We make handling machines for packing plants and sell them from a catalogue, mostly through line integrators. They ask us for a complete four-axis palletizing robot with vacuum gripper, stand and controller, to replace hand stacking at the end of carton lines.

1. Carry 160 kg at the tool face, gripper included, out to about 3,140 mm from the turning axis.
2. Pick rows of closed cartons from above: rows up to 1,000 mm long and 90 kg, of cartons 250 to 400 mm wide. Do not drop them when the electricity fails.
3. Carton tops lie 700 to 3,000 mm above the floor and 1,500 to 2,300 mm from the turning axis. Cartons stay level throughout.
4. Swing a full circle at up to 130°/s and turn the cartons at up to 300°/s. Move six rows a minute.
5. Return to a taught place within 1 mm.
6. Stand and controller together fit on 1,400 by 1,400 mm of floor, supply leads aside. The whole machine weighs at most 2,800 kg, for a 3-tonne truck.
7. Run from three-phase 400 V, 12 kW, and air at 6 bar, in dusty halls of up to 40 °C.
8. The tool face follows ISO 9409-1-160-6-M10, so that customers can fit their own grippers.
9. Meet ISO 10218-1 inside a fenced cell. The arm must hold its place when power is lost.
10. We plan 500 a year, at a making cost below €50,000 each.
11. We have machining, sheet metal, welding, plastics, painting, electrical and assembly shops. Regular suppliers cast, forge, mould, extrude, heat-treat and plate, and deliver drives, bearings, pneumatics and controls.

**Design reasoning**

**Where the load hangs**

160 kg at 3,140 mm is 4.9 kN m about the turning axis before the arm weighs anything. I split the reach into 390 mm from that axis to the shoulder, a 1,220 mm lower arm, a 1,300 mm forearm and 250 mm from the wrist pivot to the tool axis. With the arms opened to 165° this gives 3,138 mm.

The obvious layout puts the forearm's drive at the elbow. Motor and reducer weigh about 85 kg, which would cost the shoulder another 85 × 9.81 × 1.22 = 1,020 N m. I put both drives on the shoulder axis instead, one on each side of the turret. The left one turns a 570 mm crank, and a link carries its motion to the forearm's tail. The forearm's angle then no longer depends on the lower arm, so J2 feels the payload only over 1.22 m (1,915 N m) and J3 over 1.30 m (2,040 N m).

With the arm's own weight I estimate 7,500 N m on J2 and 3,100 on J3. A 30 N m motor through 171:1 at 85% gives J2 4,360 N m, and 159:1 gives J3 4,050. J3 is covered; J2 needs help. A counterweight 0.6 m behind the shoulder, good for 4,800 N m, would weigh 815 kg and break the 2,800 kg limit. So I use springs: three nested coils in a can, 47 N/mm together, pulling between the elbow and a pin 260 mm above the shoulder. With the arm level they pull 19 kN on a 254 mm lever, which is 4,800 N m. The worst remainder, at 32° above level, is an estimated 3,400 N m, or 78% of J2's rating.

When the arm is stretched, the line between the link's pins passes 148 mm from the shoulder axis (570 × sin 15°), inside the arm's 178 mm drum. The link is therefore bowed, with its lower edge 64 mm above that line.

**Keeping cartons level without a motor**

A driven tilt axis at the wrist would add a motor at the worst place. Two rods and a bell crank at the elbow do the work instead, with levers of 550 mm. I set the levers 30° above level. The lower arm moves from 10° below level to 134°, and the forearm from 124° below level to 12° above, so neither rod comes closer than 16° to lying in line with its levers.

Plain bushes would wear and let the wrist rock, so elbow, wrist, bell crank, link, rods and balancer turn on tapered rollers, preloaded or in matched pairs. The wrist housing is heat-treated A356 to save weight at the end of the arm. The arms, turret, crank, link and rods are ductile iron.

**A full turn, with cables and a stop**

J1 and J4 use hollow cycloidal reducers, so harness and air hose run up the middle. A pinion and centre gear bring J1 to 172:1 and J4 to 76:1. At the required speeds these motors turn at 3,730 and 3,800 rpm, of 4,000. J4's 490 N m accelerates a gripper and row of about 16 kg m² at 30 rad/s². J1's peak of 7,840 N m gives about 1.8 rad/s² on an estimated 4,300 kg m² at full reach.

J1's main bearing sets a tighter limit. It carries an estimated 16.3 kN m of tilt at rest, of 20.6 allowed. The controller therefore limits planned moves to 20 kN m, which means 1.3 rad/s² of lift at full reach, or 0.2 in a swing at top speed. A larger reducer would lift that limit; I keep the smaller frame only if weighing confirms the estimate, as 20 of 20.6 leaves 3%.

A fixed 60 mm block and a 56 mm pin on a 315 mm radius would take 21° out of the circle. My pin pushes a 60 mm block along a bar until it meets a steel tube, 3° past half a turn either way. The tube bears the drive's peak push of 25 kN. In a runaway it should fold at about 130 kN and take some 11 kJ, after which it is replaced.

**Height and floor space**

The gripper's foam hangs 403 mm below the wrist pivot. With the shoulder 2,400 mm above the floor, the foam reaches 3,420 mm at the far edge of the working zone. Without the 740 mm welded riser that would be 2,680 mm, too low for the tallest stacks. The cabinet, 600 by 510 by 560 mm, stands between the four pedestal legs and takes no floor of its own.

Dust rules out blowing hall air over the electronics. A bulkhead divides the cabinet: fans cool the amplifier's fins and the brake resistor behind it, and the closed room in front gives off its heat through an exchanger on the door.

**Holding a row that has gaps**

Separate suction cups would have to be rearranged for each carton size. I use four foam strips with 56 cells, each fed through a 1.5 mm hole, so an uncovered cell leaks only about 13 l/min. A 1,000 mm row of the narrowest cartons still covers 24 cells: 24 × 2,750 mm² × 0.06 MPa = 4.0 kN. At 2,300 mm and 130°/s, 90 kg needs 1.07 kN sideways. With friction of 0.5 and its own weight, that asks for 3.0 kN. Five cells are then to spare, and each joint between cartons can open two. That is a third of margin where vacuum lifting asks for double, and four cartons in a row already fall short. Four wide ones, on twice the cells, miss double at full speed too. So the controller must slow heavy rows to 45°/s (not yet in the model), with gentler starts and stops and a slower turn at J4. The worst held is then a narrow end carton of 22.5 kg: its four cells hold 0.66 kN, and 2 × (0.032 / 0.5 + 0.22) = 0.57 kN is needed. The rest is for starts, stops and J4's turn: together with the swing they may move no such carton sideways at more than 2.4 m/s², which needs 2 × 22.5 × (2.4 / 0.5 + 9.81) = 657 N of the 660. Speeding up a lift and braking a descent draw on the same rest: each 1 m/s² upward takes 0.5 m/s² off the 2.4. The mass and size of the cartons, which give the load and the cells that hold it, are entered with each taught row, and the controller lets a row go faster only where the same sum still gives double.

Pumping out the whole box would mean 35 litres. A 6 mm plenum over the floor, with a header at one end, brings it to about 7, foam cells included. The ejectors' valves are normally open, so they keep sucking without electricity. But a power cut can stop the hall's compressor too, so an air receiver with a non-return valve, in the air supply outside the fence, must feed them until the row is secured. Its volume has to be worked out from the ejectors' air use, the lowest pressure at which they still hold a row, and the longest time that a row may have to hang; it also adds weight. The model that follows lacks this receiver, and can't be released without it.

**Making 500 a year**

Welded arms would save patterns but cost welding and straightening on every piece. At this volume I choose sand castings, cored where they are hollow, with draft and at least 3 mm of stock on machined faces. The cost aim also gives J1, J2 and J3 the same motor. The pinions and centre gears of J1 and J4 are 42CrMo4, tempered first and hobbed last, so no quench distorts them and no grinding follows. Pins are turned, and ducts and cabinet are cut and folded. Motors, reducers, bearings and most electrical units are bought.

The harness rises through J1 and branches to the three large motors. The rest follows the rear rod in a duct, crosses the elbow through a hollow trunnion and runs inside the forearm. Its loops cross the pivot axes, so their length hardly changes. A slack coil below the tool face takes J4's twist.

Riser, legs and table go up first, then the turret with J1. The arm is built aside and lowered between the turret's walls, and the shoulder reducers go in from both sides. Wrist, rods, balancer, ducts, gripper and cabinet follow. Two jack screws hold the balancer open while it is hung. The brakes sit in the motors, so an arm must be propped before its motor comes off.

**Against the brief**

- 160 kg at about 3,140 mm: met at 3,138 mm for drives and J1's bearing by the estimated static loads, with lift acceleration limited there; the castings' strength and fatigue have to be worked out.
- Cartons: by estimate the 57 kg gripper leaves 103 kg. At 60 kPa of vacuum and 45°/s the holding force suffices twice over by estimate for up to four narrow cartons in a row; five miss it, as two of 18 kg then keep two cells each, 0.33 kN where twice their weight is 0.35, so such rows need closer cells. With four, 36 cells stay open and leak 468 l/min, to be checked against the ejectors' flow at 60 kPa. That vacuum, and tall cartons that may peel off in a fast swing, are to be tested. Without electricity suction continues only while air lasts: not met until the air receiver is fitted. In a power cut, brakes and shorted motors stop the arm outside the planned limits; whether row and J1's bearing bear that has to be worked out.
- Working zone and level cartons: met, from 570 to 3,410 mm at the zone's edges. The foam cannot go below about 485 mm, so low layers on a floor-standing pallet are out of reach.
- Full circle and speeds: met by gearing, but missed with heavy rows, which swing at 45°/s and turn slower than 300°/s: they need more holding area, or the buyer's consent, not yet asked. J2 and J3 hold rated torque only up to 60°/s.
- Six rows a minute: I plan 7.7 s a cycle, and about 9.5 s for heavy rows, whose 100° swing takes some 3.2 s instead of 1.4. Both leave out 0.3 s of pumping, the release and a heavy row's gentler lift and set-down; with these the cycle has to be replanned, then tested.
- 1 mm repeatability: to be tested. At full reach it is 1.1 arcminutes.
- Floor and mass: met without the air receiver, 1,250 mm square over the soles and about 2,480 kg. The receiver may add 320 kg at most; it stands apart from stand and controller.
- Supply: 400 V and 6 bar met; the 12 kW draw is to be tested. At 40 °C I expect about 50 °C in the closed room at 350 W of heat, but 66 °C at 1 kW. The steady heat has to be worked out and may ask for a larger exchanger; temperature and dust seal are also to be tested.
- Tool face: met, with six M10 on 160 mm, a 100 mm pilot and a 10 mm dowel hole.
- Safety: two stop channels, either of which cuts the drives and sets the brakes; conformity and the brakes' hold are to be tested. The crush tube needs a drop test. J4 has only software limits.
- Cost: not costed yet; due before release. Castings, the shared motor and the unground gears serve it.

design.py (build123d, millimetres) builds the pieces and their assembly, and ends with product, the parts list, where each made piece names the folder of its shop programs. Its other words: bodies: what moves as one, the first standing still; joins: how the copies of a body hold; joints: a tree, each at 0 in the pose drawn; stops: copies that meet at the end of a range; loops: pins that close a linkage; couples: gears, screws, belts and cables; followers: pushed along until they touch; springs: their two ends; cables: drawn only; order: each copy with the way it comes from, and how far; show: about six seconds of the product at work; stands: false if it is held, hung or bolted down; mounted: what a wall, door or bench holds; pushed: stays until it is moved on; yearly: how many are made in a year; spec: the ratings, loads, sizes and flows of such a product; drives: what moves each axis; tools: tool points with their payload; unit: two parts of one bought reducer or screw. Part 1 of 5:

FILE: design.py
"""Four-axis parallel-link palletizing robot, 160 kg at 3,140 mm, on its pedestal and riser, with a foam vacuum gripper.

Links are built with X along the link, Z across it and Y along the pivots; -Y is the robot's right side."""
import math
from collections import defaultdict, namedtuple
from functools import cache

from build123d import *


# ---------------------------------------------------------------- skeleton
RISER_H, RISER_W, DECK_T = 740, 1120, 25
LEG_H, TABLE_T = 1110, 60
SHOULDER_X, SHOULDER_Z = 390, 385  # from the J1 axis, above the turret's underside
LOWER_L, FORE_L, CRANK_L = 1220, 1300, 570
LEVER_L, LEVER_ANGLE = 550, 30  # anchor, both arms of the bell crank, wrist lever
LEVER_X, LEVER_Z = LEVER_L * math.cos(math.radians(LEVER_ANGLE)), LEVER_L * math.sin(math.radians(LEVER_ANGLE))
BALANCER_Z = 260  # lower pin above the shoulder
J4_X, J4_SEAT_Z = 250, -85
PEDESTAL_TURN, LOWER_ANGLE, FORE_ANGLE, GRIPPER_TURN = 10, 34.5, -24, 7.5

# ---------------------------------------------------------------- faces across the arm (Y)
HUB_Y = 75  # both faces of the lower arm's hub
CRANK_Y = (79, 126)
TAIL_Y = (-18, 37)  # end of the crank and tail of the forearm
FORE_Y = 18  # parting of the forearm
ELBOW_Y, WRIST_Y = (-62, 112), (-50, 150)  # the forearm's pads
EAR_GAP, EAR_T = 4, 50  # from a pad to the inner and the outer face of a fork's ear
LEFT_EAR_Y = 172
BELL_Y, BELL_HUB_Y = (240, 290), 176
WRIST_LEVER_Y = (110, 152)
BALANCER_PIN_Y = -212
FRAME_Y = (215, 266)  # the turret's left frame

# ---------------------------------------------------------------- casting and machining
DRAFT, HOLE_DRAFT = 1.2, -2  # degrees
STOCK, BLEND, LEAD = 3, 3, 0.8  # machining stock, fillet round a pad, lead-in chamfer
EDGE_BREAK, SHEET_BREAK = 0.4, 0.3  # on the cut edges that a hand meets: milled, and brushed on thin sheet
FINGER_D = 12  # smaller holes in sheet take a screw or a clinched nut, and keep their square edge
SLIP, PRESS = 0.04, 0.04  # off or onto a shaft's diameter
GRIP, ALLOY_GRIP, SEAL_GRIP = 0.025, 0.06, 0.04  # off a bearing's seat: N7, and R7 in aluminium, which grips up to 70 C; onto a lip seal's rubber case
DRIVE_FIT, SEAT_PLAY = 0.08, 0.08  # onto a turned piece that is pressed in; onto a milled seat for a bought unit's pilot
NIP, SHIM_T, PRELOAD = 0.3, 1, 0.02  # gap under a cap that clamps a bearing; gap for a fork's shim, which is peeled to so much more than it measures
FLOAT_FIT, FLOAT_GAP = 0.03, 3  # onto a seat in which a bearing slides: G7; room behind that bearing for a wave spring
SEAL_LEAD, NOSE_ANGLE = 2, 30  # a seal's track ends in a taper so long: turned, it takes as much off the diameter; milled, it has this angle
PITCH = {3: 0.5, 4: 0.7, 5: 0.8, 6: 1, 8: 1.25, 10: 1.5, 12: 1.75, 16: 2, 20: 2.5}
TAP_DRILL = {3: 2.5, 4: 3.3, 5: 4.2, 6: 5, 8: 6.8, 10: 8.5, 12: 10.2, 16: 14, 20: 17.5}
CLEAR = {3: 3.4, 4: 4.5, 5: 5.5, 6: 6.6, 8: 9, 10: 11, 12: 13.5, 16: 17.5, 20: 22}
HEAD = {3: 5.5, 4: 7, 5: 8.5, 6: 10, 8: 13, 10: 16, 12: 18, 16: 24, 20: 30}  # ISO 4762
KEY = {3: 2.5, 4: 3, 5: 4, 6: 5, 8: 6, 10: 8, 12: 10, 16: 14, 20: 17}
COUNTERBORE = {6: 11, 8: 14.5, 10: 17.5, 12: 20, 16: 26, 20: 36}


# ---------------------------------------------------------------- pivots
class Pivot(namedtuple("Pivot", "journal seat width shoulder seal flange flange_t screw circle nut nut_t eye cap cap_circle")):
    """An overhung pin in a matched pair of tapered rollers. Heights count from the face that the pin is screwed to."""

    thread = property(lambda p: p.journal)
    eye_from = property(lambda p: p.flange_t + 2)
    rollers_from = property(lambda p: p.eye_from + 12)
    rollers_to = property(lambda p: p.rollers_from + p.width)
    eye_to = property(lambda p: p.rollers_to + 6)
    eye_t = property(lambda p: p.eye_to - p.eye_from)
    eye_middle = property(lambda p: p.eye_from + p.eye_t / 2)


ROD_PIVOT = Pivot(40, 68, 38, 48, 62, 96, 14, 8, 74, 56, 12.1, 100, 92, 80)  # 32008 X/DF, GUK 8
BALANCER_PIVOT = Pivot(30, 55, 34, 38, 50, 90, 14, 8, 68, 44, 10.9, 100, 77, 66)  # 32006 X/DF, GUK 6
LINK_PIVOT = Pivot(50, 80, 40, 58, 72, 116, 17, 10, 90, 68, 13.4, 130, 110, 96)  # 32010 X/DF, GUK 10
SPIGOT_L, CAP_T, CAP_WALL, CAP_PLAY, CAP_CORD = 10, 14, 4, 0.2, 2
BELL_FLANGE, BELL_SINK, BELL_SPIGOT, BELL_CIRCLE = 90, 12, 52, 70  # the pin that goes through the bell crank
TRUNNION_D, TRUNNION_BORE, TRUNNION_CIRCLE, COLLAR_D = 80, 36, 58, 90
LINER_BORE, DATUM_BORE = 38, 16  # in the forearm; a datum bore lies in line with each right-hand seat, and is clocked from the left
EAR_SEAT, EAR_SEAL, EAR_ROLLERS = 110, 100, (16, 36)  # 32916, from the forearm's pad
BELL_ROLLERS, LONG_TRUNNION_L, CLAMP_RING_TOP, RETAINER_AT = (80, 140), 144, 160, 166  # two 32916 back to back on 20 spacers: their load centres lie 60 apart
EAR_CAP, EAR_CIRCLE, BRACKET_CIRCLE, SEAL_TRACK = 150, 132, 138, 85
HUB_ROLLERS, HUB_BORE, HUB_DEPTH = (14, 30), 100, 42  # NU 1916 between lower arm and crank, from the hub's face; it floats along the shoulder's axis
CRANK_TRACK = 95  # wider than that bearing's inner ring, which passes the seal on the crank

# ---------------------------------------------------------------- zero holes and the J1 stop
# A gauge pin through two reamed holes sets each axis to zero: turret to table (arm ahead), bell crank to lower arm (upright) and to forearm (level),
# and wrist to a gauge bar on the tool flange's dowel.
GAUGE_D, J1_GAUGE, ELBOW_GAUGE_R, J2_GAUGE_ANGLE, J3_GAUGE_ANGLE, J4_GAUGE_R = 10, (-230, 130), 102, 240, 60, 130
STOP_R, STOP_PIN_D, STOP_PIN_L, STOP_SEAT_D, STOP_SEAT_L, DOG_Z = 315, 56, 30, 58, 60, -27
STOP_BAR_D, STOP_BAR_HOLE, STOP_BAR_H, STOP_SPAN, STOP_LUG = 35, 35.5, 19, 500, (60, 50, 45)  # heights count from the table's top
STOP_BLOCK, TROUGH_W, TROUGH_DEPTH = (55, 60, 82), 70, 14
CRUSH_D, CRUSH_WALL, CRUSH_L, CRUSH_COLLAR = 52, 3, 130, 14
STOP_TRAVEL = (STOP_SPAN - STOP_BLOCK[1]) / 2 - CRUSH_L - CRUSH_COLLAR

# ---------------------------------------------------------------- drives
Motor = namedtuple("Motor", "square flange_t length pilot circle screw shaft shaft_l key cap cap_l plug seal")
BIG_MOTOR = Motor(174, 20, 210, 114.3, 200, 12, 35, 79, 10, 168, 55, 40, 47)
WRIST_MOTOR = Motor(130, 12, 135, 110, 145, 8, 24, 58, 8, 104, 42, 23, 36)

# J1 and J4: hollow cycloidal reducer, centre gear and pinion. Heights count from the seat of the reducer's case.
Hollow = namedtuple("Hollow", "od pilot circle screws screw flange_t sink body carrier drop out_circle out_screws out_screw "
                              "tube bore journal seat balls seal seal_t hub gear_circle module pinion gear gear_z gear_t pad bearing motor ratio")
J1 = Hollow(440, 380, 411, 16, 12, 42, 0, 388, 330, 105, 260, 12, 16, 100, 90, 120, 150, 16, 120, 12, 128, 156, 3, 24, 116, 54, 25, 132, 236, BIG_MOTOR, 35.61)
J4 = Hollow(224, 182, 204, 8, 10, 50, 11, 182, 150, 60, 120, 8, 10, 56, 50, 65, 85, 10, 70, 8, 70, 96, 2, 36, 84, 47, 20, 104, 270, WRIST_MOTOR, 32.54)
CARRIER_SPIGOT, CASE_SCREW_L = {J1: 160, J4: 80}, 60
GREASE_WAY = {J1: (100, 0), J4: (-60, 0)}  # through the carrier: inlet and outlet lie on opposite sides of the cycloid stage

# J2 and J3: solid cycloidal reducer under a cover. Heights count from the seat of the reducer's case.
Shoulder = namedtuple("Shoulder", "way face wall boss recess cover od pilot circle screws carrier reach out_circle out_screws ratio")
J2 = Shoulder(-1, 230, 125, 208, 384, 380, 370, 328, 350, 28, 275, 95, 210, 12, 171)
J3 = Shoulder(1, 272, 170, 195, 354, 342, 330, 284, 310, 16, 245, 86, 190, 10, 159)
CASE_FLANGE_T, COVER_T, COVER_PAD, OUTPUT_PILOT = 24, 36, 48, 100

# ---------------------------------------------------------------- pedestal and riser
LEG_W, LEG_OUT, LEG_KNEE = 140, 615, 880
LEG_ANGLES = (45, 135, 225, 315)
FOOT_T, FOOT_SCREWS = 30, [(648, -48), (648, 48)]
LEG_SCREWS = [(x, y) for x in (335, 470) for y in (-36, 36)]
TABLE_W, TABLE_CORNER, LIFTING_HOLE, LIFTING_Y = 810, 95, 40, (-320, 320)
TUBE, BRACE, TUBE_WALL, BRACE_ANGLE = 100, 70, 5, 24
RAIL_L = RISER_W - 2 * TUBE
SOLE_W, SOLE_T = 180, 12
POST_L = RISER_H - DECK_T - SOLE_T

# ---------------------------------------------------------------- balancer
CAN_D, CAN_WALL, CAN_L, CAN_END_T = 250, 8, 740, 15
EYE_REACH, ROD_EYE_REACH = 110, 72  # from a pin to the can's head, and to the rod's end
SPRING_ROD_D, SPRING_ROD_L, PISTON_T = 35, 710, 20
# Three nested springs of alternate hand, on stepped seats: 47 N/mm in all, 5.4 kN with the lower arm upright and 21 kN fully forward, at 630 to 670 MPa
Spring = namedtuple("Spring", "wire outside coils free seat")
SPRINGS = {"Outer spring": Spring(20, 228, 11, 870, 0), "Middle spring": Spring(18, 182, 12.5, 740, 8), "Inner spring": Spring(14, 136, 16.5, 700, 18)}
GUIDE_L, GUIDE_BORE, GUIDE_FLANGE, GUIDE_FLANGE_T = 148, 98, 140, 4  # a sleeve in each end of the slender inner spring keeps it from buckling
EYE_SCREWS = [(x, y) for x in (-60, 60) for y in (-14, 14)]
JACK_SCREWS = [(-68, -50), (68, 50)]  # parked flush; run in 8, they hold the piston with the eyes 960 apart, to hang the balancer on or take it off

# ---------------------------------------------------------------- tool flange (ISO 9409-1-160-6-M10) and gripper
FLANGE_D, FLANGE_T, TOOL_CIRCLE, TOOL_PILOT = 200, 22, 160, 100
ADAPTER = (360, 520, 20)
BOX_W, BOX_L, BOX_H, LID_T = 360, 1140, 92, 12
BEAM_W, BEAM_H, BEAM_X, BEAM_PORTS = 40, 100, 155, (-30, 30)
BEAM_SCREWS, ADAPTER_SCREWS = (-420, 420), (-240, 240)
END_PLATE = (425, 104, 6)
FOAM_W, FOAM_L, FOAM_T, FOAM_PITCH = 62, 1110, 12, 90
SUCTION_PITCH, SUCTION_ROWS, CELL = 78, 14, (42, 66, 5)  # 0.154 m2: 9.2 kN at -60 kPa, twice what 103 kg need in the fastest swing

# ---------------------------------------------------------------- controller
CABINET_D, CABINET_W, CABINET_H, SKIN_T = 600, 510, 560, 2


# ================================================================ sketch and feature helpers
Boss = namedtuple("Boss", "x y r")
Cut = namedtuple("Cut", "kind at d depth inner pitch", defaults=(0, 0, 0))
Casting = namedtuple("Casting", "skin rooms raw")


def polar(r, angle):
    return r * math.cos(math.radians(angle)), r * math.sin(math.radians(angle))


def side(x, y, z, way):
    """A face that looks along Y."""
    return Plane((x, y, z), x_dir=(1, 0, 0), z_dir=(0, way, 0))


def level(x=0, y=0, z=0, way=1):
    """A face that looks up or down."""
    return Plane((x, y, z), x_dir=(1, 0, 0), z_dir=(0, 0, way))


def edgewise(x, y, z, angle):
    """A face that looks along the XZ plane, so many degrees above +X."""
    u, v = polar(1, angle)
    return Plane((x, y, z), x_dir=(0, 1, 0), z_dir=(u, 0, v))


def spots(face, points):
    return [Plane(face.from_local_coords((x, y, 0)), x_dir=face.x_dir, z_dir=face.z_dir) for x, y in points]


def circle_of(face, d, count, half_step=True):
    return spots(face, [polar(d / 2, 360 * (k + half_step / 2) / count) for k in range(count)])


def corners(w, h, r=0, x=0, y=0):
    return [(x - w / 2, y - h / 2, r), (x + w / 2, y - h / 2, r), (x + w / 2, y + h / 2, r), (x - w / 2, y + h / 2, r)]


def grid(w, h):
    return [(x, y) for x, y, _ in corners(w, h)]


def outline(points):
    """A sketch of lines and tangent arcs, counter-clockwise: corners (x, y, fillet), and bosses that it wraps."""
    centres = [Vector(p[0], p[1]) for p in points]
    radii = [p.r if isinstance(p, Boss) else 0 for p in points]
    runs = []
    for k in range(len(points)):
        span = centres[k] - centres[k - 1]
        way = span.normalized().rotate(Axis.Z, -math.degrees(math.asin((radii[k] - radii[k - 1]) / span.length)))
        out = Vector(way.Y, -way.X)
        runs.append((centres[k - 1] + out * radii[k - 1], centres[k] + out * radii[k], way))
    turns = []
    for point, (_, a, into), (b, _, onward) in zip(points, runs, runs[1:] + runs[:1]):
        if not isinstance(point, Boss) and len(point) > 2:
            back = point[2] * math.tan(math.radians(into.get_angle(onward)) / 2)
            a, b = a - into * back, b + onward * back
        turns.append((a, into, b))
    edges = []
    for (_, _, start), (a, into, b) in zip(turns[-1:] + turns, turns):
        if (a - start).length > 1e-6:
            edges.append(Edge.make_line(start, a))
        if (b - a).length > 1e-6:
            edges.append(Edge.make_tangent_arc(a, into, b))
    return Face(Wire(edges))


def disc(r, x=0, y=0):
    return Face(Wire.make_circle(r, level(x, y)))


def across(sketch, y0, y1):
    """A side view, extruded along Y."""
    return Solid.extrude(side(0, y0, 0, -1) * sketch, (0, y1 - y0, 0))


def upright(sketch, z0, z1):
    """A plan view, extruded along Z."""
    return Solid.extrude(level(z=z0) * sketch, (0, 0, z1 - z0))


def tapered(sketch, start, end, edge=0, plane=Plane.XY, draft=DRAFT):
    """A sketch drawn out with foundry draft from one offset of the plane to another, its far edge rounded."""
    way = plane.z_dir * math.copysign(1, end - start)
    root = Plane(plane.offset(start).origin, z_dir=way)
    body = Solid.extrude(plane.offset(start) * sketch, way * abs(end - start))
    body = body.draft([f for f in body.faces() if abs(f.normal_at().dot(way)) < 0.5], root, draft)
    return body.fillet(edge, body.faces().sort_by(Axis((0, 0, 0), way))[-1].edges()) if edge else body


def drafted(sketch, y0, y1, edge=0):
    """A side view drawn out with draft from y0 to y1."""
    return tapered(sketch, -y0, -y1, edge, Plane.XZ)


def parted(sketch, y0, parting, y1, edge=0):
    """A side view drawn out with draft to both sides of the parting."""
    return drafted(sketch, parting, y0, edge).fuse(drafted(sketch, parting, y1, edge))


def creases(body, convex):
    """The sharp outside or inside edges of a body."""
    beside = defaultdict(list)
    for face in body.faces():
        for edge in face.edges():
            beside[edge].append(face)
    found = []
    for edge, faces in beside.items():
        if len(faces) == 2 and edge.length > 0.01:
            middle = edge @ 0.5
            a, b = (face.normal_at(middle) for face in faces)
            if a.get_angle(b) > 20 and body.is_inside(middle + (a - b).normalized() * 0.2) != convex:
                found.append(edge)
    return found


def sculpted(profile, plan, parting, edge):
    """The body that has this side view and this plan, with draft from the parting and every edge rounded."""
    reach = plan.bounding_box()
    body = (parted(profile, reach.min.Y - 5, parting, reach.max.Y + 5) & upright(plan, -500, 1500)).solid()
    return body.fillet(edge, creases(body, convex=True))


def revolved(points):
    """A body of revolution about Z from its half section (diameter, z)."""
    return Solid.revolve(Face(Wire.make_polygon([(d / 2, 0, z) for d, z in points])), 360, Axis.Z)


def tube(outer, inner, z0, z1):
    return revolved([(inner, z0), (outer, z0), (outer, z1), (inner, z1)])


# ---------------------------------------------------------------- machined features; each starts on a face and goes into it
def faced(face, d, island=0, stock=STOCK + 1):
    return [Cut("face", face, d, stock, island)]


def bored(face, *steps):
    """Seats in line, (diameter, depth from the face) from the widest down, each with its lead-in."""
    tops = [0] + [depth for _, depth in steps]
    return [Cut("bore", face.offset(-top), d, depth - top) for top, (d, depth) in zip(tops, steps)]


def nosed(face, d):
    """The lead-in taper on the end of a spigot."""
    return [Cut("nose", face, d, SEAL_LEAD)]


def rimmed(face, r, rise):
    """The chamfer round a faced pad that is cast with draft from this radius, so far below its face."""
    return [Cut("rim", face, round(2 * (r - rise * math.tan(math.radians(DRAFT))), 1), EDGE_BREAK)]


def mouthed(faces, d):
    """The chamfer round the open mouth of a bore or counterbore."""
    return [Cut("mouth", face, d, EDGE_BREAK) for face in faces]


def drilled(faces, d, depth):
    return [Cut("drill", face, d, depth) for face in faces]


def reamed(faces, d, depth):
    return [Cut("ream", face, d, depth) for face in faces]


def tapped(faces, d, depth, pitch=None):
    return [Cut("tap", face, d, depth, pitch=pitch or PITCH[d]) for face in faces]


def grease_ports(faces, depth):
    """M10 x 1 for a taper nipple (DIN 71412) or plug (DIN 906), which seals in the thread."""
    return tapped(faces, 10, 11, 1) + drilled(faces, 8, depth)


def counterbored(faces, screw, sink, depth):
    return drilled(faces, CLEAR[screw], depth) + [Cut("sink", face, COUNTERBORE[screw], sink) for face in faces]


def drill_point(d):
    return d / 2 / math.tan(math.radians(59))


def pilot_hole(cut):
    """Diameter and depth of the drill that goes before a tap or a reamer."""
    if cut.kind == "tap":
        return TAP_DRILL[cut.d] if cut.pitch == PITCH[cut.d] else cut.d - cut.pitch, cut.depth + 3 * cut.pitch
    return (cut.d - 0.2, cut.depth + 2) if cut.kind == "ream" else (cut.d, cut.depth)


def machine(cuts):
    """Takes the machined features out of the part being built."""
    tools = []
    for cut in cuts:
        d, depth, above = cut.d, cut.depth, STOCK + 1
        if cut.kind == "face":
            tool = tube(d, cut.inner, 0, depth)
        elif cut.kind == "nose":
            tool = revolved([(d, -depth), (d + 1, -depth), (d + 1, 0), (d - 2 * depth * math.tan(math.radians(NOSE_ANGLE)), 0)])
        elif cut.kind == "rim":
            tool = revolved([(d + depth, -1.5 * depth), (d + depth, depth), (d - 4 * depth, depth)])
        elif cut.kind == "mouth":
            tool = revolved([(0, -2 * depth), (d - 2 * depth, -2 * depth), (d + 2 * depth, 0), (0, 0)])
        elif cut.kind == "bore":
            tool = revolved([(0, -depth), (d, -depth), (d, -LEAD), (d + 2 * LEAD, 0), (0, 0)])
        elif cut.kind == "sink":
            tool = tube(d, 0, -depth, above)
        else:
            core, floor = pilot_hole(cut)
            step = [(core, -depth), (d, -depth)] if core < d else []
            tool = revolved([(0, -floor - drill_point(core)), (core, -floor), *step, (d, above), (0, above)])
        tools.append(cut.at * tool)
    add(tools, mode=Mode.SUBTRACT)


def pin_seat(face, pivot, through):
    """Spot face, pilot and six threads for a flanged pin, and a hole to drive it out by."""
    return (faced(face, pivot.flange + 8) + bored(face, (pivot.journal, SPIGOT_L + 1)) + drilled([face], 13, through)
            + tapped(circle_of(face, pivot.circle, 6), pivot.screw, 2.25 * pivot.screw))


def eye_seat(face, pivot):
    """Seats for rollers and seal, and the cap's threads, all from the cap's side."""
    return (bored(face, (pivot.seat - GRIP, pivot.eye_to - pivot.rollers_from), (pivot.seal, pivot.eye_t + 0.5))
            + tapped(circle_of(face, pivot.cap_circle, 4), 5, 13))


def cast_eye(face, pivot, r):
    back = Plane(face.offset(-pivot.eye_t).origin, x_dir=face.x_dir, z_dir=-face.z_dir)
    return faced(face, pivot.eye + 4) + rimmed(face, r, pivot.eye_t / 2) + eye_seat(face, pivot) + faced(back, pivot.eye + 4) + rimmed(back, r, pivot.eye_t / 2)


def ear_seat(pad, thick=EAR_T, grip=GRIP):
    """Seats for the tapered roller bearing and the seal in the ear that lies over one of the forearm's pads."""
    face = pad.offset(thick)
    return faced(face, 172) + bored(face, (EAR_SEAT - grip, thick - EAR_ROLLERS[0]), (EAR_SEAL, thick - EAR_GAP + 1))


def trunnion_seat(pad, d):
    return faced(pad, d) + bored(pad, (TRUNNION_D, SPIGOT_L)) + tapped(circle_of(pad.offset(-SPIGOT_L), TRUNNION_CIRCLE, 6), 10, 22)


def moulded_hole(sketch, y0, parting, y1):
    """A hole through a casting that the two halves of the mould form: narrowest at the parting."""
    return [tapered(sketch, -parting, -y, 0, Plane.XZ, HOLE_DRAFT) for y in (y0, y1)]


def cored(skin, *rooms):
    return Casting(skin, rooms, skin.cut(*rooms) if rooms else skin)


def finished(casting, cuts):
    with BuildPart() as piece:
        add(casting.raw)
        machine(cuts)
    return piece.part


# ================================================================ pedestal
LEG_TOP = level(z=LEG_H)
TOE_X, TOE_T = 622, FOOT_T - 3  # the milled flat under the screw heads
LEG_CUTS = tapped(spots(LEG_TOP, LEG_SCREWS), 16, 30) + drilled(spots(level(z=TOE_T), FOOT_SCREWS), CLEAR[20], TOE_T + 1)
LEG_PRINTS = [(LEG_OUT - LEG_W / 2, -60, 50), (402, LEG_H - 60, LEG_H + 60)]


@cache
def leg_casting():
    """X points away from the J1 axis. The leg rises straight to a knee, then leans in and spreads under the table."""
    inside = LEG_OUT - LEG_W
    shank = outline([(inside, 10), (LEG_OUT, 10), (LEG_OUT, LEG_KNEE, 60), (505, LEG_H + 50), (225, LEG_H + 50), (inside, 810, 420)])
    room = outline([(inside + 11, 30, 15), (LEG_OUT - 11, 30, 15), (LEG_OUT - 11, LEG_KNEE - 2, 50), (533, LEG_H - 46, 15), (308, LEG_H - 46, 12), (inside + 11, 814, 431)])
    with BuildPart() as skin:
        add(parted(shank, -LEG_W / 2, 0, LEG_W / 2, 14))
        add(parted(outline(corners(600, LEG_H + 105, x=450, y=(LEG_H - 95) / 2)), -80, 0, 80), mode=Mode.INTERSECT)
        sole = parted(outline([(440, -5), (690, -5), (690, FOOT_T + 3, 6), (440, FOOT_T + 3, 6)]), -115, 0, 115)
        add(sole & upright(outline([(430, -60), (480, -110, 20), (650, -110, 20), (700, -60), (700, 60), (650, 110, 20), (480, 110, 20), (430, 60)]), -10, 50))
        fillet(creases(skin.part, convex=False), 5)
    with BuildPart() as core:
        add(parted(room, 10 - LEG_W / 2, 0, LEG_W / 2 - 10, 6))
        add([upright(disc(36, x), z0, z1) for x, z0, z1 in LEG_PRINTS])
    return cored(skin.part, core.part)


def make_pedestal_leg():
    with BuildPart() as leg:
        add(leg_casting().raw)
        split(bisect_by=Plane.XY)
        split(bisect_by=LEG_TOP, keep=Keep.BOTTOM)
        add(across(outline([(TOE_X, TOE_T, 10), (720, TOE_T), (720, 60), (TOE_X, 60)]), -120, 120), mode=Mode.SUBTRACT)
        machine(LEG_CUTS)
    return leg.part


TABLE_SCREWS = [Plane(Rot(0, 0, angle) * face.location) for angle in LEG_ANGLES for face in spots(level(z=TABLE_T), LEG_SCREWS)]
TABLE_HUB_SCREWS, TABLE_PARTING = circle_of(level(way=-1), J1.out_circle, J1.out_screws), TABLE_T - TROUGH_DEPTH - 2
STOP_BAR_L, STOP_LUG_Y = STOP_SPAN + 2 * STOP_LUG[1], [way * (STOP_SPAN + STOP_LUG[1]) / 2 for way in (-1, 1)]
STOP_AXIS = side(-STOP_R, 0, TABLE_T + STOP_BAR_H, -1)
STOP_SET_SCREWS = [level(-STOP_R, y, TABLE_T + STOP_LUG[2]) for y in STOP_LUG_Y]
TABLE_PORT, POCKET_H, TABLE_HUB_R = level(*GREASE_WAY[J1], way=-1), TABLE_T - 26, 148
BATTERY_AT, BATTERY_SCREWS = level(0, -245, POCKET_H, -1), [(-77, 0), (77, 0)]
TABLE_CUTS = (faced(level(z=TABLE_T), J1.carrier + 30) + bored(level(z=TABLE_T), (CARRIER_SPIGOT[J1] + SEAT_PLAY, 6), (J1.bore, TABLE_T + 0.5))
              + [cut for angle in LEG_ANGLES for cut in faced(level(*polar(395, angle), way=-1), 270)] + faced(level(way=-1), 310)
              + drilled(circle_of(level(z=TABLE_T), J1.out_circle, J1.out_screws), CLEAR[16], TABLE_T + 1) + counterbored(TABLE_SCREWS, 16, 20, TABLE_T + 1)
              + reamed([level(*J1_GAUGE, TABLE_T - 2)], GAUGE_D, 16) + grease_ports([TABLE_PORT], TABLE_T + 1)
              + rimmed(level(way=-1), TABLE_HUB_R, 4) + mouthed([level(way=-1)], J1.bore) + mouthed([face.offset(-2) for face in TABLE_SCREWS], COUNTERBORE[16]))
TABLE_JIG = (tapped(spots(BATTERY_AT, BATTERY_SCREWS), 5, 11) + tapped(STOP_SET_SCREWS, 6, 12)
             + drilled([face.offset(STOP_BAR_L / 2) for face in (STOP_AXIS, STOP_AXIS.reverse())], STOP_BAR_HOLE, STOP_LUG[1] + 1))


@cache
def table_casting():
    """A square slab with its corners cut, pocketed from below between its diagonals."""
    a, b = TABLE_W / 2, TABLE_W / 2 - TABLE_CORNER
    with BuildPart() as skin:
        slab = outline([(x, y, 20) for x, y in ((a, -b), (a, b), (b, a), (-b, a), (-a, b), (-a, -b), (-b, -a), (b, -a))])
        add([tapered(slab, TABLE_PARTING, 2), tapered(slab, TABLE_PARTING, TABLE_T - 2, 5)])
        add(tapered(disc(J1.carrier / 2 + 10), TABLE_T - 4, TABLE_T + STOCK))
        add([tapered(disc(TABLE_HUB_R), 4, -STOCK)] + [Rot(0, 0, angle) * tapered(outline(corners(210, 124, 10, 395)), 4, -STOCK) for angle in LEG_ANGLES])
        for angle, end in ((0, 375), (90, 375), (180, 290), (270, 375)):  # pockets, and holes for two lifting eyes
            pocket = outline([(185, -70, 25), (end, 115 - end, 25), (end, end - 115, 25), (185, 70, 25)])
            add(Rot(0, 0, angle) * tapered(pocket, -STOCK, POCKET_H, 10), mode=Mode.SUBTRACT)
        add([tapered(disc(LIFTING_HOLE / 2, 0, y), TABLE_PARTING, z, draft=HOLE_DRAFT) for y in LIFTING_Y for z in (20, TABLE_T)], mode=Mode.SUBTRACT)
        add([tapered(disc(J1.bore / 2 - 5), TABLE_PARTING, z, draft=HOLE_DRAFT) for z in (-STOCK, TABLE_T + STOCK)], mode=Mode.SUBTRACT)
        width, _, height = STOP_LUG  # lugs and trough for the J1 stop
        add(tapered(outline(corners(width, STOP_BAR_L, 12, -STOP_R)), TABLE_T - 4, TABLE_T + height, 4))
        fillet(creases(skin.part, convex=False), BLEND)
        add(tapered(outline(corners(TROUGH_W, STOP_SPAN, 4, -STOP_R)), TABLE_T - TROUGH_DEPTH, TABLE_T + height + 1, draft=-DRAFT), mode=Mode.SUBTRACT)
        fillet(creases(skin.part, convex=False), BLEND)
    return cored(skin.part)


def make_pedestal_table():
    return finished(table_casting(), TABLE_CUTS + TABLE_JIG)


# ================================================================ gear rooms of J1 and J4
def motor_seat(drive, seat):
    """The face that the motor stands on, above the seat of the reducer."""
    return spots(seat.offset(drive.pad), [polar(drive.module * (drive.pinion + drive.gear) / 2, drive.bearing)])[0]


def roof_of(drive):
    return drive.gear_z + drive.gear_t + 12


def gear_room(drive, seat, bay):
    x, y, _ = motor_seat(drive, level()).origin
    with BuildPart() as room:
        add(tube(drive.pilot - 2 * STOCK, 0, -30, roof_of(drive)))
        fillet(room.edges().sort_by(Axis.Z)[-1], 6)
        add(tube(drive.seal - 2 * STOCK, 0, 0, drive.pad + 30))
        add(upright(disc(drive.module * (drive.pinion + 2) / 2 + 7, x, y), drive.gear_z - 8, drive.pad + 30))
        add(upright(disc(drive.motor.shaft / 2 + 12, x, y), drive.gear_z - 17, drive.gear_z))
        add(bay)
    return seat * room.part


def gear_room_cuts(drive, seat, depth):
    """depth: how far the reducer's pilot is bored."""
    under = Plane(seat.origin, x_dir=seat.x_dir, z_dir=-seat.z_dir)
    pad, motor, top, thread = motor_seat(drive, seat), drive.motor, seat.offset(drive.pad), CASE_SCREW_L - drive.flange_t + drive.sink + 3
    return (faced(under, drive.od + 4, stock=8) + bored(under, (drive.pilot + SEAT_PLAY, depth)) + tapped(circle_of(under, drive.circle, drive.screws), drive.screw, thread)
            + bored(under.offset(-roof_of(drive)), (drive.seat + FLOAT_FIT, drive.balls + FLOAT_GAP))
            + faced(pad, round(motor.square * 1.38), stock=8) + bored(pad, (motor.pilot + SEAT_PLAY, 8)) + tapped(circle_of(pad, motor.circle, 4), motor.screw, 2 * motor.screw)
            + faced(top, drive.seal + 16, stock=9) + bored(top, (drive.seal, drive.seal_t + 1)))


# ================================================================ cable clamps; the cables run along a clamp's Y
Clamp = namedtuple("Clamp", "face slot height")


def clamp_at(x, y, top, parting, slot, height, crosswise=False):
    """A clamp on a cast top, which falls away from the parting with the draft."""
    lean = math.radians(math.copysign(DRAFT, y - parting))
    x_dir = (0, math.cos(lean), -math.sin(lean)) if crosswise else (1, 0, 0)
    return Clamp(Plane((x, y, top - (y - parting) * math.tan(lean)), x_dir=x_dir, z_dir=(0, math.sin(lean), math.cos(lean))), slot, height)


def clamp_screws(face, slot):
    return spots(face, [(way * (slot / 2 + 7), 0) for way in (-1, 1)])


# ================================================================ turret
def shoulder_face(drive):
    return side(SHOULDER_X, drive.way * drive.face, SHOULDER_Z, drive.way)


def case_seat(drive):
    return shoulder_face(drive).offset(-COVER_T - CASE_FLANGE_T)


ANCHOR = side(SHOULDER_X - LEVER_X, BELL_Y[1], SHOULDER_Z + LEVER_Z, 1)
BALANCER_LUG = side(SHOULDER_X, BALANCER_PIN_Y, SHOULDER_Z + BALANCER_Z, -1)
ANCHOR_R, ANCHOR_ROOT, RING_STEP, RING_RISE = 50, FRAME_Y[1] - 5, 8, 10  # cast pads for the rod's pin, and round each reducer's cover
TURRET_BUFFERS = [edgewise(452, y, 134, 20) for y in (-36, 36)]
CASE_H = 139  # top of the gear case
CRANK_BUFFER = level(-162, 10, CASE_H + 10)
CRANK_DISC_R, BUFFER_H = 150, 28
CRANK_LUG = edgewise(0, 103, 0, 3).offset(CRANK_DISC_R)  # face of the lug on the crank's disc
LOW_STOP_ANGLE, LOW_STOP_LEVER = -125, 160  # the forearm's angle at which that lug meets its buffer, and where
LOW_STOP = Plane(Pos(SHOULDER_X, 0, SHOULDER_Z) * Rot(0, -LOW_STOP_ANGLE, 0) * CRANK_LUG.location * Pos(0, LOW_STOP_LEVER, BUFFER_H) * Rot(180, DRAFT, 0))
TURRET_CLAMPS = {"left": clamp_at(4, 170, CASE_H, 0, 104, 40), "J2": clamp_at(15, -95, CASE_H, 0, 26, 40), "J1": clamp_at(-215, -45, CASE_H, 0, 26, 20, True)}
TURRET_DUCT_SCREWS = [side(x, FRAME_Y[1], z, 1) for x, z in ((-20, 42), (130, 42), (-163, 120), (-163, 370))]
TURRET_PORTS = [side(-110, -268, 46, -1), side(30, -240, 43, -1), clamp_at(-100, 165, CASE_H, 0, 0, 0).face]  # two drains; the grease outlet lies above gears and bearing
DOG = level(STOP_R, 0, DOG_Z, -1)
VANE_SEAT, VANE_SCREWS = Plane((-22, 248, 2), x_dir=(0, 1, 0), z_dir=(0, 0, -1)), [(-8, 0), (8, 0)]
TURRET_CUTS = gear_room_cuts(J1, level(), 12) + pin_seat(ANCHOR, ROD_PIVOT, 38) + pin_seat(BALANCER_LUG, BALANCER_PIVOT, 36) + tapped(TURRET_DUCT_SCREWS, 6, 12)
TURRET_CUTS += faced(DOG, STOP_SEAT_D + 10) + bored(DOG, (STOP_SEAT_D, STOP_SEAT_L)) + reamed([level(*J1_GAUGE, -4, -1)], GAUGE_D, 33)
TURRET_CUTS += faced(VANE_SEAT, 62, stock=8) + tapped(spots(VANE_SEAT, VANE_SCREWS), 6, 14)
TURRET_CUTS += rimmed(ANCHOR, ANCHOR_R, BELL_Y[1] - ANCHOR_ROOT)
for drive in (J2, J3):
    TURRET_CUTS += rimmed(shoulder_face(drive), drive.boss - RING_STEP, RING_RISE)
    TURRET_CUTS += (faced(shoulder_face(drive), 2 * drive.boss) + tapped(circle_of(case_seat(drive), drive.circle, drive.screws), 12, 21)
                    + bored(shoulder_face(drive), (drive.recess, COVER_T + CASE_FLANGE_T), (drive.pilot + SEAT_PLAY, drive.face - drive.wall + 1)))
TURRET_JIG = (tapped(TURRET_BUFFERS + [CRANK_BUFFER, LOW_STOP], 10, 20) + grease_ports(TURRET_PORTS, 36)
              + tapped([face for clamp in TURRET_CLAMPS.values() for face in clamp_screws(*clamp[:2])], 6, 12))


@cache
def turret_casting():
    """A gear case with two walls for the shoulder reducers; the left wall goes on as a frame that carries the rod's anchor."""
    sx, sz = SHOULDER_X, SHOULDER_Z
    ax, az = ANCHOR.origin.X, ANCHOR.origin.Z
    case_side = outline([(-238, -7, 10), (296, -7, 10), (380, 90, 10), (260, CASE_H, 30), (-238, CASE_H, 10)])
    case_plan = outline([(-250, -150, 20), (-212, -150, 12), (-208, -268, 32), (-28, -268, 20), (-20, -240, 8), (170, -240, 20), (215, -140, 20), (400, -140, 20),
                         (400, 190, 20), (150, 190, 20), (60, 240, 20), (-110, 240, 20), (-250, 60, 20)])
    right = outline([(10, 0, 8), (232, 0, 8), Boss(sx, sz, J2.boss), (170, 215, 120), (10, 125, 8)])
    left = outline([(150, 0, 8), (306, 0, 8), Boss(sx, sz, J3.boss), (205, 240, 60), (150, 130, 8)])
    frame = outline([(-205, 0, 8), (280, 0, 8), (sx + 60, sz, 8), (sx, sz + 184, 8), (10, sz + 184, 50), Boss(ax, az, 60), (-182, 400, 200)])
    window = outline([(-58, 146, 20), (140, 146, 20), (192, 244, 40), (186, 390, 30), (140, 442, 30), (-20, 442, 30), (-58, 400, 30)])
    pin_boss = upright(disc(STOP_SEAT_D / 2 + 10, STOP_R), 0, DOG_Z + STOP_SEAT_L + 10)
    with BuildPart() as skin:
        add(parted(case_side, -275, 0, 275) & upright(case_plan, -20, 200))
        floor = parted(outline([(-305, -6, 6), (200, -6, 6), (200, 30, 6), (-305, 30, 6)]), -200, 0, 260)
        add(floor & upright(outline([(-300, -60, 40), (-200, -190), (190, -190), (190, 250), (-190, 250), (-300, 60, 40)]), -20, 50))
        add(drafted(right, -J2.wall, 3 - J2.face, 5))
        add(drafted(left, J3.wall, FRAME_Y[1] + 3, 5))
        add(drafted(frame, *FRAME_Y, 5))
        add(drafted(window, FRAME_Y[1] + 4, FRAME_Y[0] - 1), mode=Mode.SUBTRACT)
        for drive in (J2, J3):
            add(drafted(disc(drive.boss - RING_STEP, sx, sz), drive.way * (drive.face - RING_RISE), drive.way * (drive.face + STOCK)))
        add(drafted(disc(ANCHOR_R, ax, az), ANCHOR_ROOT, BELL_Y[1] + STOCK))
        add(drafted(outline([(sx - 90, sz + 170, 8), (sx + 90, sz + 170, 8), Boss(sx, sz + BALANCER_Z, 57)]), -J2.wall, BALANCER_PIN_Y + 2, 5))
        add(drafted(disc(49, sx, sz + BALANCER_Z), BALANCER_PIN_Y + 6, BALANCER_PIN_Y - STOCK))
        add(CRANK_BUFFER * tube(56, 0, -20, 0))
        # nose with the forward and the back stop of J2; under it the dog that carries the J1 stop pin
        add(parted(outline([(301, 112, 6), (345, 112, 6), (375, 199, 8), (332.5, 208, 8)]), -60, 0, 60, 4))
        add(parted(outline([(280, 10, 8), (452 + 60 * math.tan(math.radians(20)), 74, 10), (452 - 36 * math.tan(math.radians(20)), 170, 10), (280, 125, 8)]), -75, 0, 75, 5))
        add(parted(outline([(245, DOG_Z - STOCK, 8), (356, DOG_Z - STOCK, 8), (356, 20, 8), (245, 20, 8)]), -95, 0, 95))
        add(pin_boss)
        bridge = [LOW_STOP.from_local_coords((-43, v, w)) for v, w in ((-32, 0), (32, 0), (32, -42), (-32, -42))]
        add(drafted(outline([(corner.X, corner.Z, 6) for corner in bridge]), bridge[0].Y, J3.wall + 20, 4))  # from the nose to the left wall, for J3's bottom stop
        # panels sunk between the ribs
        add(drafted(outline([(55, 462, 12), (185, 462, 12), (255, 552, 12), (55, 552, 12)]), FRAME_Y[1] + 1, FRAME_Y[1] - 24, 8), mode=Mode.SUBTRACT)
        add(drafted(outline([(-150, 462, 12), (38, 462, 12), (38, 552, 12), (-2, 552, 40), (-36, 598, 12), (-132, 598, 12)]), FRAME_Y[1] + 1, FRAME_Y[1] - 24, 8), mode=Mode.SUBTRACT)
        add(drafted(outline([(190, 30, 12), (290, 30, 12), (436, 186, 12), (310, 194, 150), (234, 254, 12), (190, 140, 30)]), FRAME_Y[1] + 4, FRAME_Y[1] - 62, 8), mode=Mode.SUBTRACT)
    with BuildPart() as bay:
        add(upright(outline([(-216, -128, 10), (-190, -134, 10), (-186, -246, 20), (-48, -246, 12), (-40, -218, 8), (136, -208, 20), (206, -70, 60), (206, 168, 16),
                             (138, 170, 20), (50, 240, 20), (-84, 240, 20), (-216, 60, 40)]), 36, 112))
        add([upright(boss, roof_of(J1), 112) for boss in (disc(95), disc(122, *tuple(motor_seat(J1, level()).origin)[:2]))], mode=Mode.SUBTRACT)
    with BuildPart() as belly:
        add(parted(outline([(226, 16, 10), (284, 16, 10), (346, 84, 10), (256, 116, 10), (226, 116, 10)]), -118, 0, 180))
        add(parted(outline([(270, 34, 10), (426, 86, 10), (408, 138, 10), (270, 100, 10)]), -52, 0, 52))
        add(drafted(outline([(186, 22, 10), (224, 22, 10), (404, 168, 7), (290, 184, 150), (202, 258, 7), (180, 192, 60), (104, 148, 8), (110, 132, 7), (186, 132, 20)]), -146, -206))
        add([across(disc(24, 250, 92), -160, -100), across(disc(20, 225, 176), -160, -90)] + [upright(disc(24, 254, y), -55, 30) for y in (-60, 135)])
        add(pin_boss, mode=Mode.SUBTRACT)
    pockets = [drafted(outline([(sx - 56, sz + 212, 10), (sx + 56, sz + 212, 10), Boss(sx, sz + BALANCER_Z, 37)]), -90, -178), drafted(disc(40, ax, az), 180, 254, 8)]
    bores = [case_seat(drive) * revolved([(0, -70), (drive.pilot - 2 * STOCK, -70), (drive.pilot - 2 * STOCK, STOCK), (drive.recess - 2 * STOCK, STOCK),
                                          (drive.recess - 2 * STOCK, 66), (drive.recess - 12, 100), (0, 100)]) for drive in (J2, J3)]
    return cored(skin.part, gear_room(J1, level(), bay.part), belly.part, *pockets, *bores)


def make_turret():
    return finished(turret_casting(), TURRET_CUTS + TURRET_JIG)


# ---------------------------------------------------------------- reducer covers; Z = 0 lies on the reducer's flange
COVER_PARTING, COVER_PAD_R = COVER_T - 6, 129
COVER_PORTS = spots(level(z=COVER_PAD), [(0, 114), (40, -107)])  # vent and grease inlet; the outlet is in the carrier's neck


def cover_cuts(drive):
    top, under = level(z=COVER_PAD), level(way=-1)
    return (faced(top, 264) + bored(top, (BIG_MOTOR.pilot + 1, 1)) + faced(under, drive.cover + 6)
            + bored(under, (drive.pilot + SEAT_PLAY, 15)) + bored(under.offset(-18), (BIG_MOTOR.pilot + SEAT_PLAY, COVER_PAD - 18))
            + counterbored(circle_of(level(z=COVER_T), drive.circle, drive.screws), 12, 8, COVER_T + 1) + tapped(circle_of(top, BIG_MOTOR.circle, 4), 12, 18)
            + grease_ports(COVER_PORTS, 32) + rimmed(top, COVER_PAD_R, COVER_PAD - COVER_PARTING))


@cache
def cover_casting(drive):
    with BuildPart() as skin:
        add([tapered(disc(drive.cover / 2), COVER_PARTING, -STOCK), tapered(disc(drive.cover / 2), COVER_PARTING, COVER_T - 2, 3)])
        add(tapered(disc(COVER_PAD_R), COVER_PARTING, COVER_PAD + STOCK))
        add(tapered(disc(drive.pilot / 2 - STOCK), -STOCK, 18, 3), mode=Mode.SUBTRACT)
        add([tapered(disc(BIG_MOTOR.pilot / 2 - STOCK), COVER_PARTING, z, draft=HOLE_DRAFT) for z in (0, COVER_PAD + STOCK)], mode=Mode.SUBTRACT)
        fillet(creases(skin.part, convex=False), BLEND)
    return cored(skin.part)


def make_j2_cover():
    return finished(cover_casting(J2), cover_cuts(J2))


def make_j3_cover():
    return finished(cover_casting(J3), cover_cuts(J3))


# ================================================================ lower arm
def elbow_gauge(x, y, angle):
    u, v = polar(ELBOW_GAUGE_R, angle)
    return side(x + u, y, v, 1)


ELBOW_PADS = [side(LOWER_L, y, 0, way) for y, way in zip(ELBOW_Y, (-1, 1))]
HUB_RIGHT, HUB_LEFT = side(0, -HUB_Y, 0, -1), side(0, HUB_Y, 0, 1)
HUB_PAD_R, FORK_PAD_R = 146, 83
LOWER_WINDOWS, DRUM_WINDOW = (320, 528, 736), edgewise(138, 0, 115, 46)
BACK_STOP_Y = (-58, 52)  # the bow of the link passes on its left
BACK_STOP = edgewise(-70, sum(BACK_STOP_Y) / 2, 203, 206.5)
LOWER_BUFFERS = [edgewise(915, y, -165, -77) for y in (-25, 55)] + [edgewise(950, y, 62, 96) for y in (-25, 55)] + spots(BACK_STOP, [(-26, 0), (26, 0)])
LOWER_CUTS = (faced(HUB_RIGHT, 300) + bored(HUB_RIGHT, (OUTPUT_PILOT, 6)) + tapped(circle_of(HUB_RIGHT, J2.out_circle, J2.out_screws), 16, 29)
              + ear_seat(ELBOW_PADS[0]) + tapped(circle_of(ELBOW_PADS[0].offset(EAR_T), BRACKET_CIRCLE, 10), 10, 22)
              + faced(HUB_LEFT, 160) + bored(HUB_LEFT, (EAR_SEAT - GRIP, HUB_ROLLERS[1]), (HUB_BORE, HUB_DEPTH + 1)) + ear_seat(ELBOW_PADS[1], LEFT_EAR_Y - ELBOW_Y[1])
              + reamed([elbow_gauge(LOWER_L, LEFT_EAR_Y - 2, J2_GAUGE_ANGLE - 90)], GAUGE_D, 16))
for face, r in ((HUB_RIGHT, HUB_PAD_R), (ELBOW_PADS[0].offset(EAR_T), FORK_PAD_R), (side(LOWER_L, LEFT_EAR_Y, 0, 1), FORK_PAD_R)):
    LOWER_CUTS += rimmed(face, r, abs(face.origin.Y))
EAR_PORT = edgewise(LOWER_L + 89, ELBOW_Y[1] + EAR_ROLLERS[1] + 5, 0, 0)
LOWER_JIG = tapped(LOWER_BUFFERS, 10, 22) + grease_ports([EAR_PORT], 36)


def window_core(x, y, z0, z1, length, width):
    """An oval core print along Z, which leaves a window in the wall."""
    return upright(Face(Wire([Edge.make_ellipse(length / 2, width / 2, level(x, y))])), z0, z1)

@cache
def lower_arm_casting():
    """A hollow box set forward of its pivot line, with a drum at the shoulder and a fork at the elbow."""
    right, left, half = ELBOW_Y[0] - EAR_T + 2, LEFT_EAR_Y - 2, HUB_Y - 2
    profile = outline([Boss(0, 0, 178), (800, -192, 500), Boss(LOWER_L, 0, 92), (750, 40, 600), (215, 40, 90)])
    plan = outline([(-200, -half), (740, -half, 300), (960, right, 200), (1330, right), (1330, left), (960, left, 100), (730, half, 150), (-200, half)])
    room_profile = outline([Boss(0, 0, 162), (798, -176, 480), (1004, -130, 20), (1004, 51, 20), (751, 24, 616), (208, 24, 106)])
    room_plan = outline([(-200, 15 - half), (741, 15 - half, 315), (961, right + 15, 185), (1100, right + 15), (1100, left - 15), (963, left - 15, 85), (733, half - 15, 165), (-200, half - 15)])
    with BuildPart() as skin:
        add(sculpted(profile, plan, 0, 14))
        add(drafted(disc(HUB_PAD_R), 0, -HUB_Y - STOCK))
        add(drafted(disc(76), 0, HUB_Y + STOCK))
        add(parted(disc(FORK_PAD_R, LOWER_L), right - 2 - STOCK, 0, left + 2 + STOCK))
        add(parted(outline([(78, -135, 8), (144, -246, 10), (178, -228, 10), (205, -160, 8)]), -58, 0, 58, 5))  # lug that meets the turret's buffers
        add(drafted(outline([(190, 20, 8), (300, 20, 8), (292, 84, 10), (190, 104, 8)]), 0, -56, 5))  # lifting lug
        foot, tip = (BACK_STOP.from_local_coords((0, v, 0)) for v in (44, -30))
        add(parted(outline([(10, 165, 6), (-50, 242, 10), (tip.X, tip.Z, 6), (foot.X, foot.Z, 6)]), BACK_STOP_Y[0], 0, BACK_STOP_Y[1], 4))  # back stop lug
    with BuildPart() as core:
        add(sculpted(room_profile, room_plan, 0, 6))
        add(drafted(disc(135), -HUB_Y, -32, 8), mode=Mode.SUBTRACT)  # bosses for the reducer's screws and the crank's bearing
        add(drafted(disc(80), 0, -56, 8))
        add(drafted(disc(68), HUB_Y, HUB_Y - HUB_DEPTH, 6), mode=Mode.SUBTRACT)
        add(drafted(disc(HUB_BORE / 2 - 2), 0, HUB_Y + 50))
        add([window_core(x, 0, -260, -150, 92, 64) for x in LOWER_WINDOWS] + [DRUM_WINDOW * window_core(0, 0, -36, 60, 62, 80)])
        add(parted(outline([(1020, -200, 12), (1380, -200, 12), (1380, 150, 12), (1020, 150, 12)]), ELBOW_Y[0] - EAR_GAP, 0, ELBOW_Y[1] + EAR_GAP, 8))
        add(Solid.make_cylinder(40, 60, edgewise(980, 20, -36, 0)))
        add(parted(disc(EAR_SEAL / 2 - STOCK + 1, LOWER_L), right - 40, 0, left + 40))
    return cored(skin.part, core.part)


def make_lower_arm():
    return finished(lower_arm_casting(), LOWER_CUTS + LOWER_JIG)


# ================================================================ forearm
FORE_PADS = [side(x, y, 0, way) for x, ys in ((0, ELBOW_Y), (FORE_L, WRIST_Y)) for y, way in zip(ys, (-1, 1))]
TAIL = side(-CRANK_L, TAIL_Y[1], 0, 1)
FORE_WINDOWS = ((560, 60), (770, 10), (980, -40))  # in the underside
FORE_TOP_WINDOWS = ((690, 168), (990, 89))
NOSE_Y = (2, 80)  # the slot that the cables leave by, on the wrist pivot
FORE_MOUNTS = [side(x, ELBOW_Y[0] + 2, z, -1) for x in (-45, 115) for z in (112, 240)]  # for the user's equipment
FORE_CUTS = ([cut for pad, d in zip(FORE_PADS, (176, 176, 136, 136)) for cut in trunnion_seat(pad, d)] + tapped(FORE_MOUNTS, 10, 16)
             + [cut for pad, d in zip(FORE_PADS, (DATUM_BORE, LINER_BORE, DATUM_BORE)) for cut in bored(pad.offset(-SPIGOT_L), (d, 43))]
             + reamed([elbow_gauge(0, ELBOW_Y[1] - 2, J3_GAUGE_ANGLE)], GAUGE_D, 14))
TAIL_CUTS = pin_seat(TAIL, LINK_PIVOT, 60)


@cache
def forearm_casting():
    """A cranked hollow box: a flat tail for the link, a hub between the fork's ears, and a beam that tapers to the wrist."""
    right, left = ELBOW_Y[0] + 2, ELBOW_Y[1] - 2
    profile = outline([Boss(-CRANK_L, 0, 68), (-400, 24, 150), (-135, 28, 40), Boss(0, 0, 108), (215, 128, 150), (1120, -88, 400), Boss(FORE_L, 0, 72),
                       (1100, 60, 400), (240, 286, 600), (-215, 286, 330)])
    plan = outline([(-670, TAIL_Y[0]), (-460, TAIL_Y[0], 200), (-190, right, 300), (300, right, 2000), (1100, WRIST_Y[0] + 2, 2000), (1400, WRIST_Y[0] + 2),
                    (1400, 100), (1100, 100, 2000), (300, left, 2000), (-190, left, 300), (-440, TAIL_Y[1] - 2, 200), (-670, TAIL_Y[1] - 2)])
    room_profile = outline([(-490, 40, 16), (-126, 42, 52), Boss(0, 0, 95), (208, 142, 162), (1121, -76, 388), (1235, -67, 16), (1235, 55, 16),
                            (1099, 48, 412), (238, 274, 588), (-211, 274, 318), (-490, 112, 16)])
    room_plan = outline([(-520, TAIL_Y[0] + 12), (-458, TAIL_Y[0] + 12, 212), (-189, right + 12, 288), (300, right + 12, 2000), (1100, WRIST_Y[0] + 14, 2000), (1300, WRIST_Y[0] + 14),
                         (1300, 88), (1100, 88, 2000), (300, left - 12, 2000), (-188, left - 12, 288), (-438, TAIL_Y[1] - 14, 212), (-520, TAIL_Y[1] - 14)])
    with BuildPart() as skin:
        add(sculpted(profile, plan, FORE_Y, 12))
        add(parted(disc(85), ELBOW_Y[0] - STOCK, FORE_Y, ELBOW_Y[1] + STOCK))
        add(parted(disc(66, FORE_L), WRIST_Y[0] - STOCK, FORE_Y, WRIST_Y[1] + STOCK))
        add(drafted(disc(54, -CRANK_L), FORE_Y, TAIL_Y[1] + STOCK))
        add(parted(outline([(544, 200, 6), (624, 180, 6), (620, 206, 8), (558, 222, 8)]), FORE_Y - 35, FORE_Y, FORE_Y + 35, 4))  # pad for a hose clamp
        fillet(creases(skin.part, convex=False), BLEND)
    with BuildPart() as core:
        add(parted(room_profile, right, FORE_Y, left) & upright(room_plan, -200, 400))
        add([drafted(disc(56), right, right + 44, 8), drafted(disc(56), left, left - 44, 8)], mode=Mode.SUBTRACT)  # bosses for the trunnions
        add(drafted(disc(LINER_BORE / 2 - 2), FORE_Y, left + 40))
        add([window_core(x, FORE_Y, z - 90, z + 30, 110, 70) for x, z in FORE_WINDOWS] + [window_core(x, FORE_Y, z - 40, z + 70, 90, 56) for x, z in FORE_TOP_WINDOWS])
        add([window_core(0, FORE_Y, -170, -80, 70, 56), window_core(-290, FORE_Y, -30, 60, 80, 44)])
        add(drafted(disc(21, FORE_L), FORE_Y, WRIST_Y[1] + 40))
        add(parted(outline([(1170, -46, 12), Boss(FORE_L, 0, 46), (1400, 10, 12), (1400, 110, 12), (1170, 110, 12)]), NOSE_Y[0], FORE_Y, NOSE_Y[1], 8))
    return cored(skin.part, core.part)


def make_forearm():
    return finished(forearm_casting(), FORE_CUTS + TAIL_CUTS)


# ================================================================ crank; its pin lies on -X, like the forearm's tail
CRANK_OUT, CRANK_IN, CRANK_TIP = side(0, CRANK_Y[1], 0, 1), side(0, CRANK_Y[0], 0, -1), HUB_Y - HUB_ROLLERS[1]
CRANK_CUTS = (faced(CRANK_OUT, 320, stock=8) + bored(CRANK_OUT, (OUTPUT_PILOT, 6)) + tapped(circle_of(CRANK_OUT, J3.out_circle, J3.out_screws), 16, 28)
              + TAIL_CUTS + faced(side(0, CRANK_TIP, 0, -1), 110) + faced(side(0, HUB_Y - HUB_ROLLERS[0], 0, -1), 130, island=TRUNNION_D + PRESS, stock=17)
              + faced(side(0, HUB_Y - 1, 0, -1), 140, island=CRANK_TRACK, stock=14) + faced(CRANK_IN, 440, island=CRANK_TRACK, stock=8)
              + nosed(side(0, CRANK_TIP, 0, -1), TRUNNION_D + PRESS) + nosed(side(0, HUB_Y - HUB_ROLLERS[0], 0, -1), CRANK_TRACK))


@cache
def crank_casting():
    """A disc with a stop lug on the J3 reducer, and a bellied arm that steps over behind the lower arm. It is moulded on edge."""
    near, far = CRANK_Y[0] - 5, CRANK_Y[1] + 6
    plan = outline([(-670, TAIL_Y[0]), (-450, TAIL_Y[0], 120), (-255, CRANK_Y[0] + 1, 120), (-185, CRANK_Y[0] + 1, 40), (-165, near, 40), (170, near),
                    (170, far), (-270, far, 150), (-470, TAIL_Y[1] + STOCK, 100), (-670, TAIL_Y[1] + STOCK)])
    tip = CRANK_LUG.from_local_coords((0, LOW_STOP_LEVER + 32, 0))
    profile = outline([Boss(-CRANK_L, 0, 66), (-330, -128, 400), Boss(0, 0, CRANK_DISC_R), (tip.X, tip.Z, 12), (tip.X - 30, tip.Z, 20),
                       Boss(0, 0, CRANK_DISC_R), (-230, 24, 120), (-450, 24, 200)])
    with BuildPart() as skin:
        add([tapered(plan, 0, 210), tapered(plan, 0, -160)])
        add(across(profile, -20, 150), mode=Mode.INTERSECT)
        fillet(creases(skin.part, convex=True), 8)
        spigot = outline(corners(120, 44, y=CRANK_TIP - STOCK + 22))
        add(tapered(spigot, 0, 60).fuse(tapered(spigot, 0, -60)) & across(disc(CRANK_TRACK / 2 + STOCK), 0, 100))
        fillet(creases(skin.part, convex=False), BLEND)
    return cored(skin.part, drafted(disc(23), -20, CRANK_Y[0] + 12, 8))  # the spigot is cored


def make_crank():
    return finished(crank_casting(), CRANK_CUTS)


# ================================================================ drive link and levelling rods; Y = 0 is their middle
LINK_PAD_R = LINK_PIVOT.eye / 2 - 7
LINK_W, LINK_WEB = LINK_PIVOT.eye_t - 4, (80, 192)  # across the flanges; the web between them, above the line of the eyes
LINK_CUTS = [cut for x in (0, LOWER_L) for cut in cast_eye(side(x, LINK_PIVOT.eye_t / 2, 0, 1), LINK_PIVOT, LINK_PAD_R)]


@cache
def drive_link_casting():
    """An I section, bowed to pass over the shoulder, with one cross rib."""
    half, middle, r = LINK_PIVOT.eye_t / 2, LOWER_L / 2, LINK_PIVOT.eye / 2
    profile = outline([Boss(0, 0, r), (285, 64, 220), (LOWER_L - 285, 64, 220), Boss(LOWER_L, 0, r), (LOWER_L - 255, 208, 280), (255, 208, 280)])
    low, high = LINK_WEB
    panel = outline([(84, -12, 12), (281, low, 236), (middle - 9, low, 12), (middle - 9, high, 12), (259, high, 264), (44, 76, 12)])
    with BuildPart() as skin:
        add(parted(profile, -LINK_W / 2, 0, LINK_W / 2, 5))
        add([parted(disc(LINK_PAD_R, x), -half - STOCK, 0, half + STOCK) for x in (0, LOWER_L)])
        for way in (-1, 1):
            pocket = drafted(panel, way * half, way * 9, 8)
            add([pocket, pocket.mirror(Plane.YZ.offset(middle))], mode=Mode.SUBTRACT)
        fillet(creases(skin.part, convex=False), BLEND)
    return cored(skin.part)


def make_drive_link():
    return finished(drive_link_casting(), LINK_CUTS)


def rod_cuts(length, ways):
    return [cut for x, way in zip((0, length), ways) for cut in cast_eye(side(x, way * ROD_PIVOT.eye_t / 2, 0, way), ROD_PIVOT, ROD_PIVOT.eye / 2)]


ROD_DEPTH, ROD_T = 52, 40
CLAMP_X, CLAMP_SCREWS, TIE_X = (250, 970), grid(70, 88), (330, 600, 790)
UPPER_ROD_CUTS = rod_cuts(FORE_L, (-1, 1))
REAR_ROD_CUTS = rod_cuts(LOWER_L, (1, 1)) + tapped([face for x in CLAMP_X for face in spots(side(x, ROD_T / 2, 0, 1), CLAMP_SCREWS)], 6, 12)


@cache
def rod_casting(length, pads=()):
    half, r, edge = ROD_PIVOT.eye_t / 2, ROD_PIVOT.eye / 2, ROD_DEPTH / 2
    bar = outline([Boss(0, 0, r - 6), (110, -edge, 200), (length - 110, -edge, 200), Boss(length, 0, r - 6), (length - 110, edge, 200), (110, edge, 200)])
    with BuildPart() as skin:
        add(parted(bar, -ROD_T / 2, 0, ROD_T / 2, 7))
        add([parted(disc(r, x), -half - STOCK, 0, half + STOCK, 4) for x in (0, length)])
        for x in pads:
            add(parted(outline(corners(100, 108, 10, x)), -6, 0, ROD_T / 2, 3))
        fillet(creases(skin.part, convex=False), 5)
    return cored(skin.part)


def make_upper_rod():
    return finished(rod_casting(FORE_L), UPPER_ROD_CUTS)
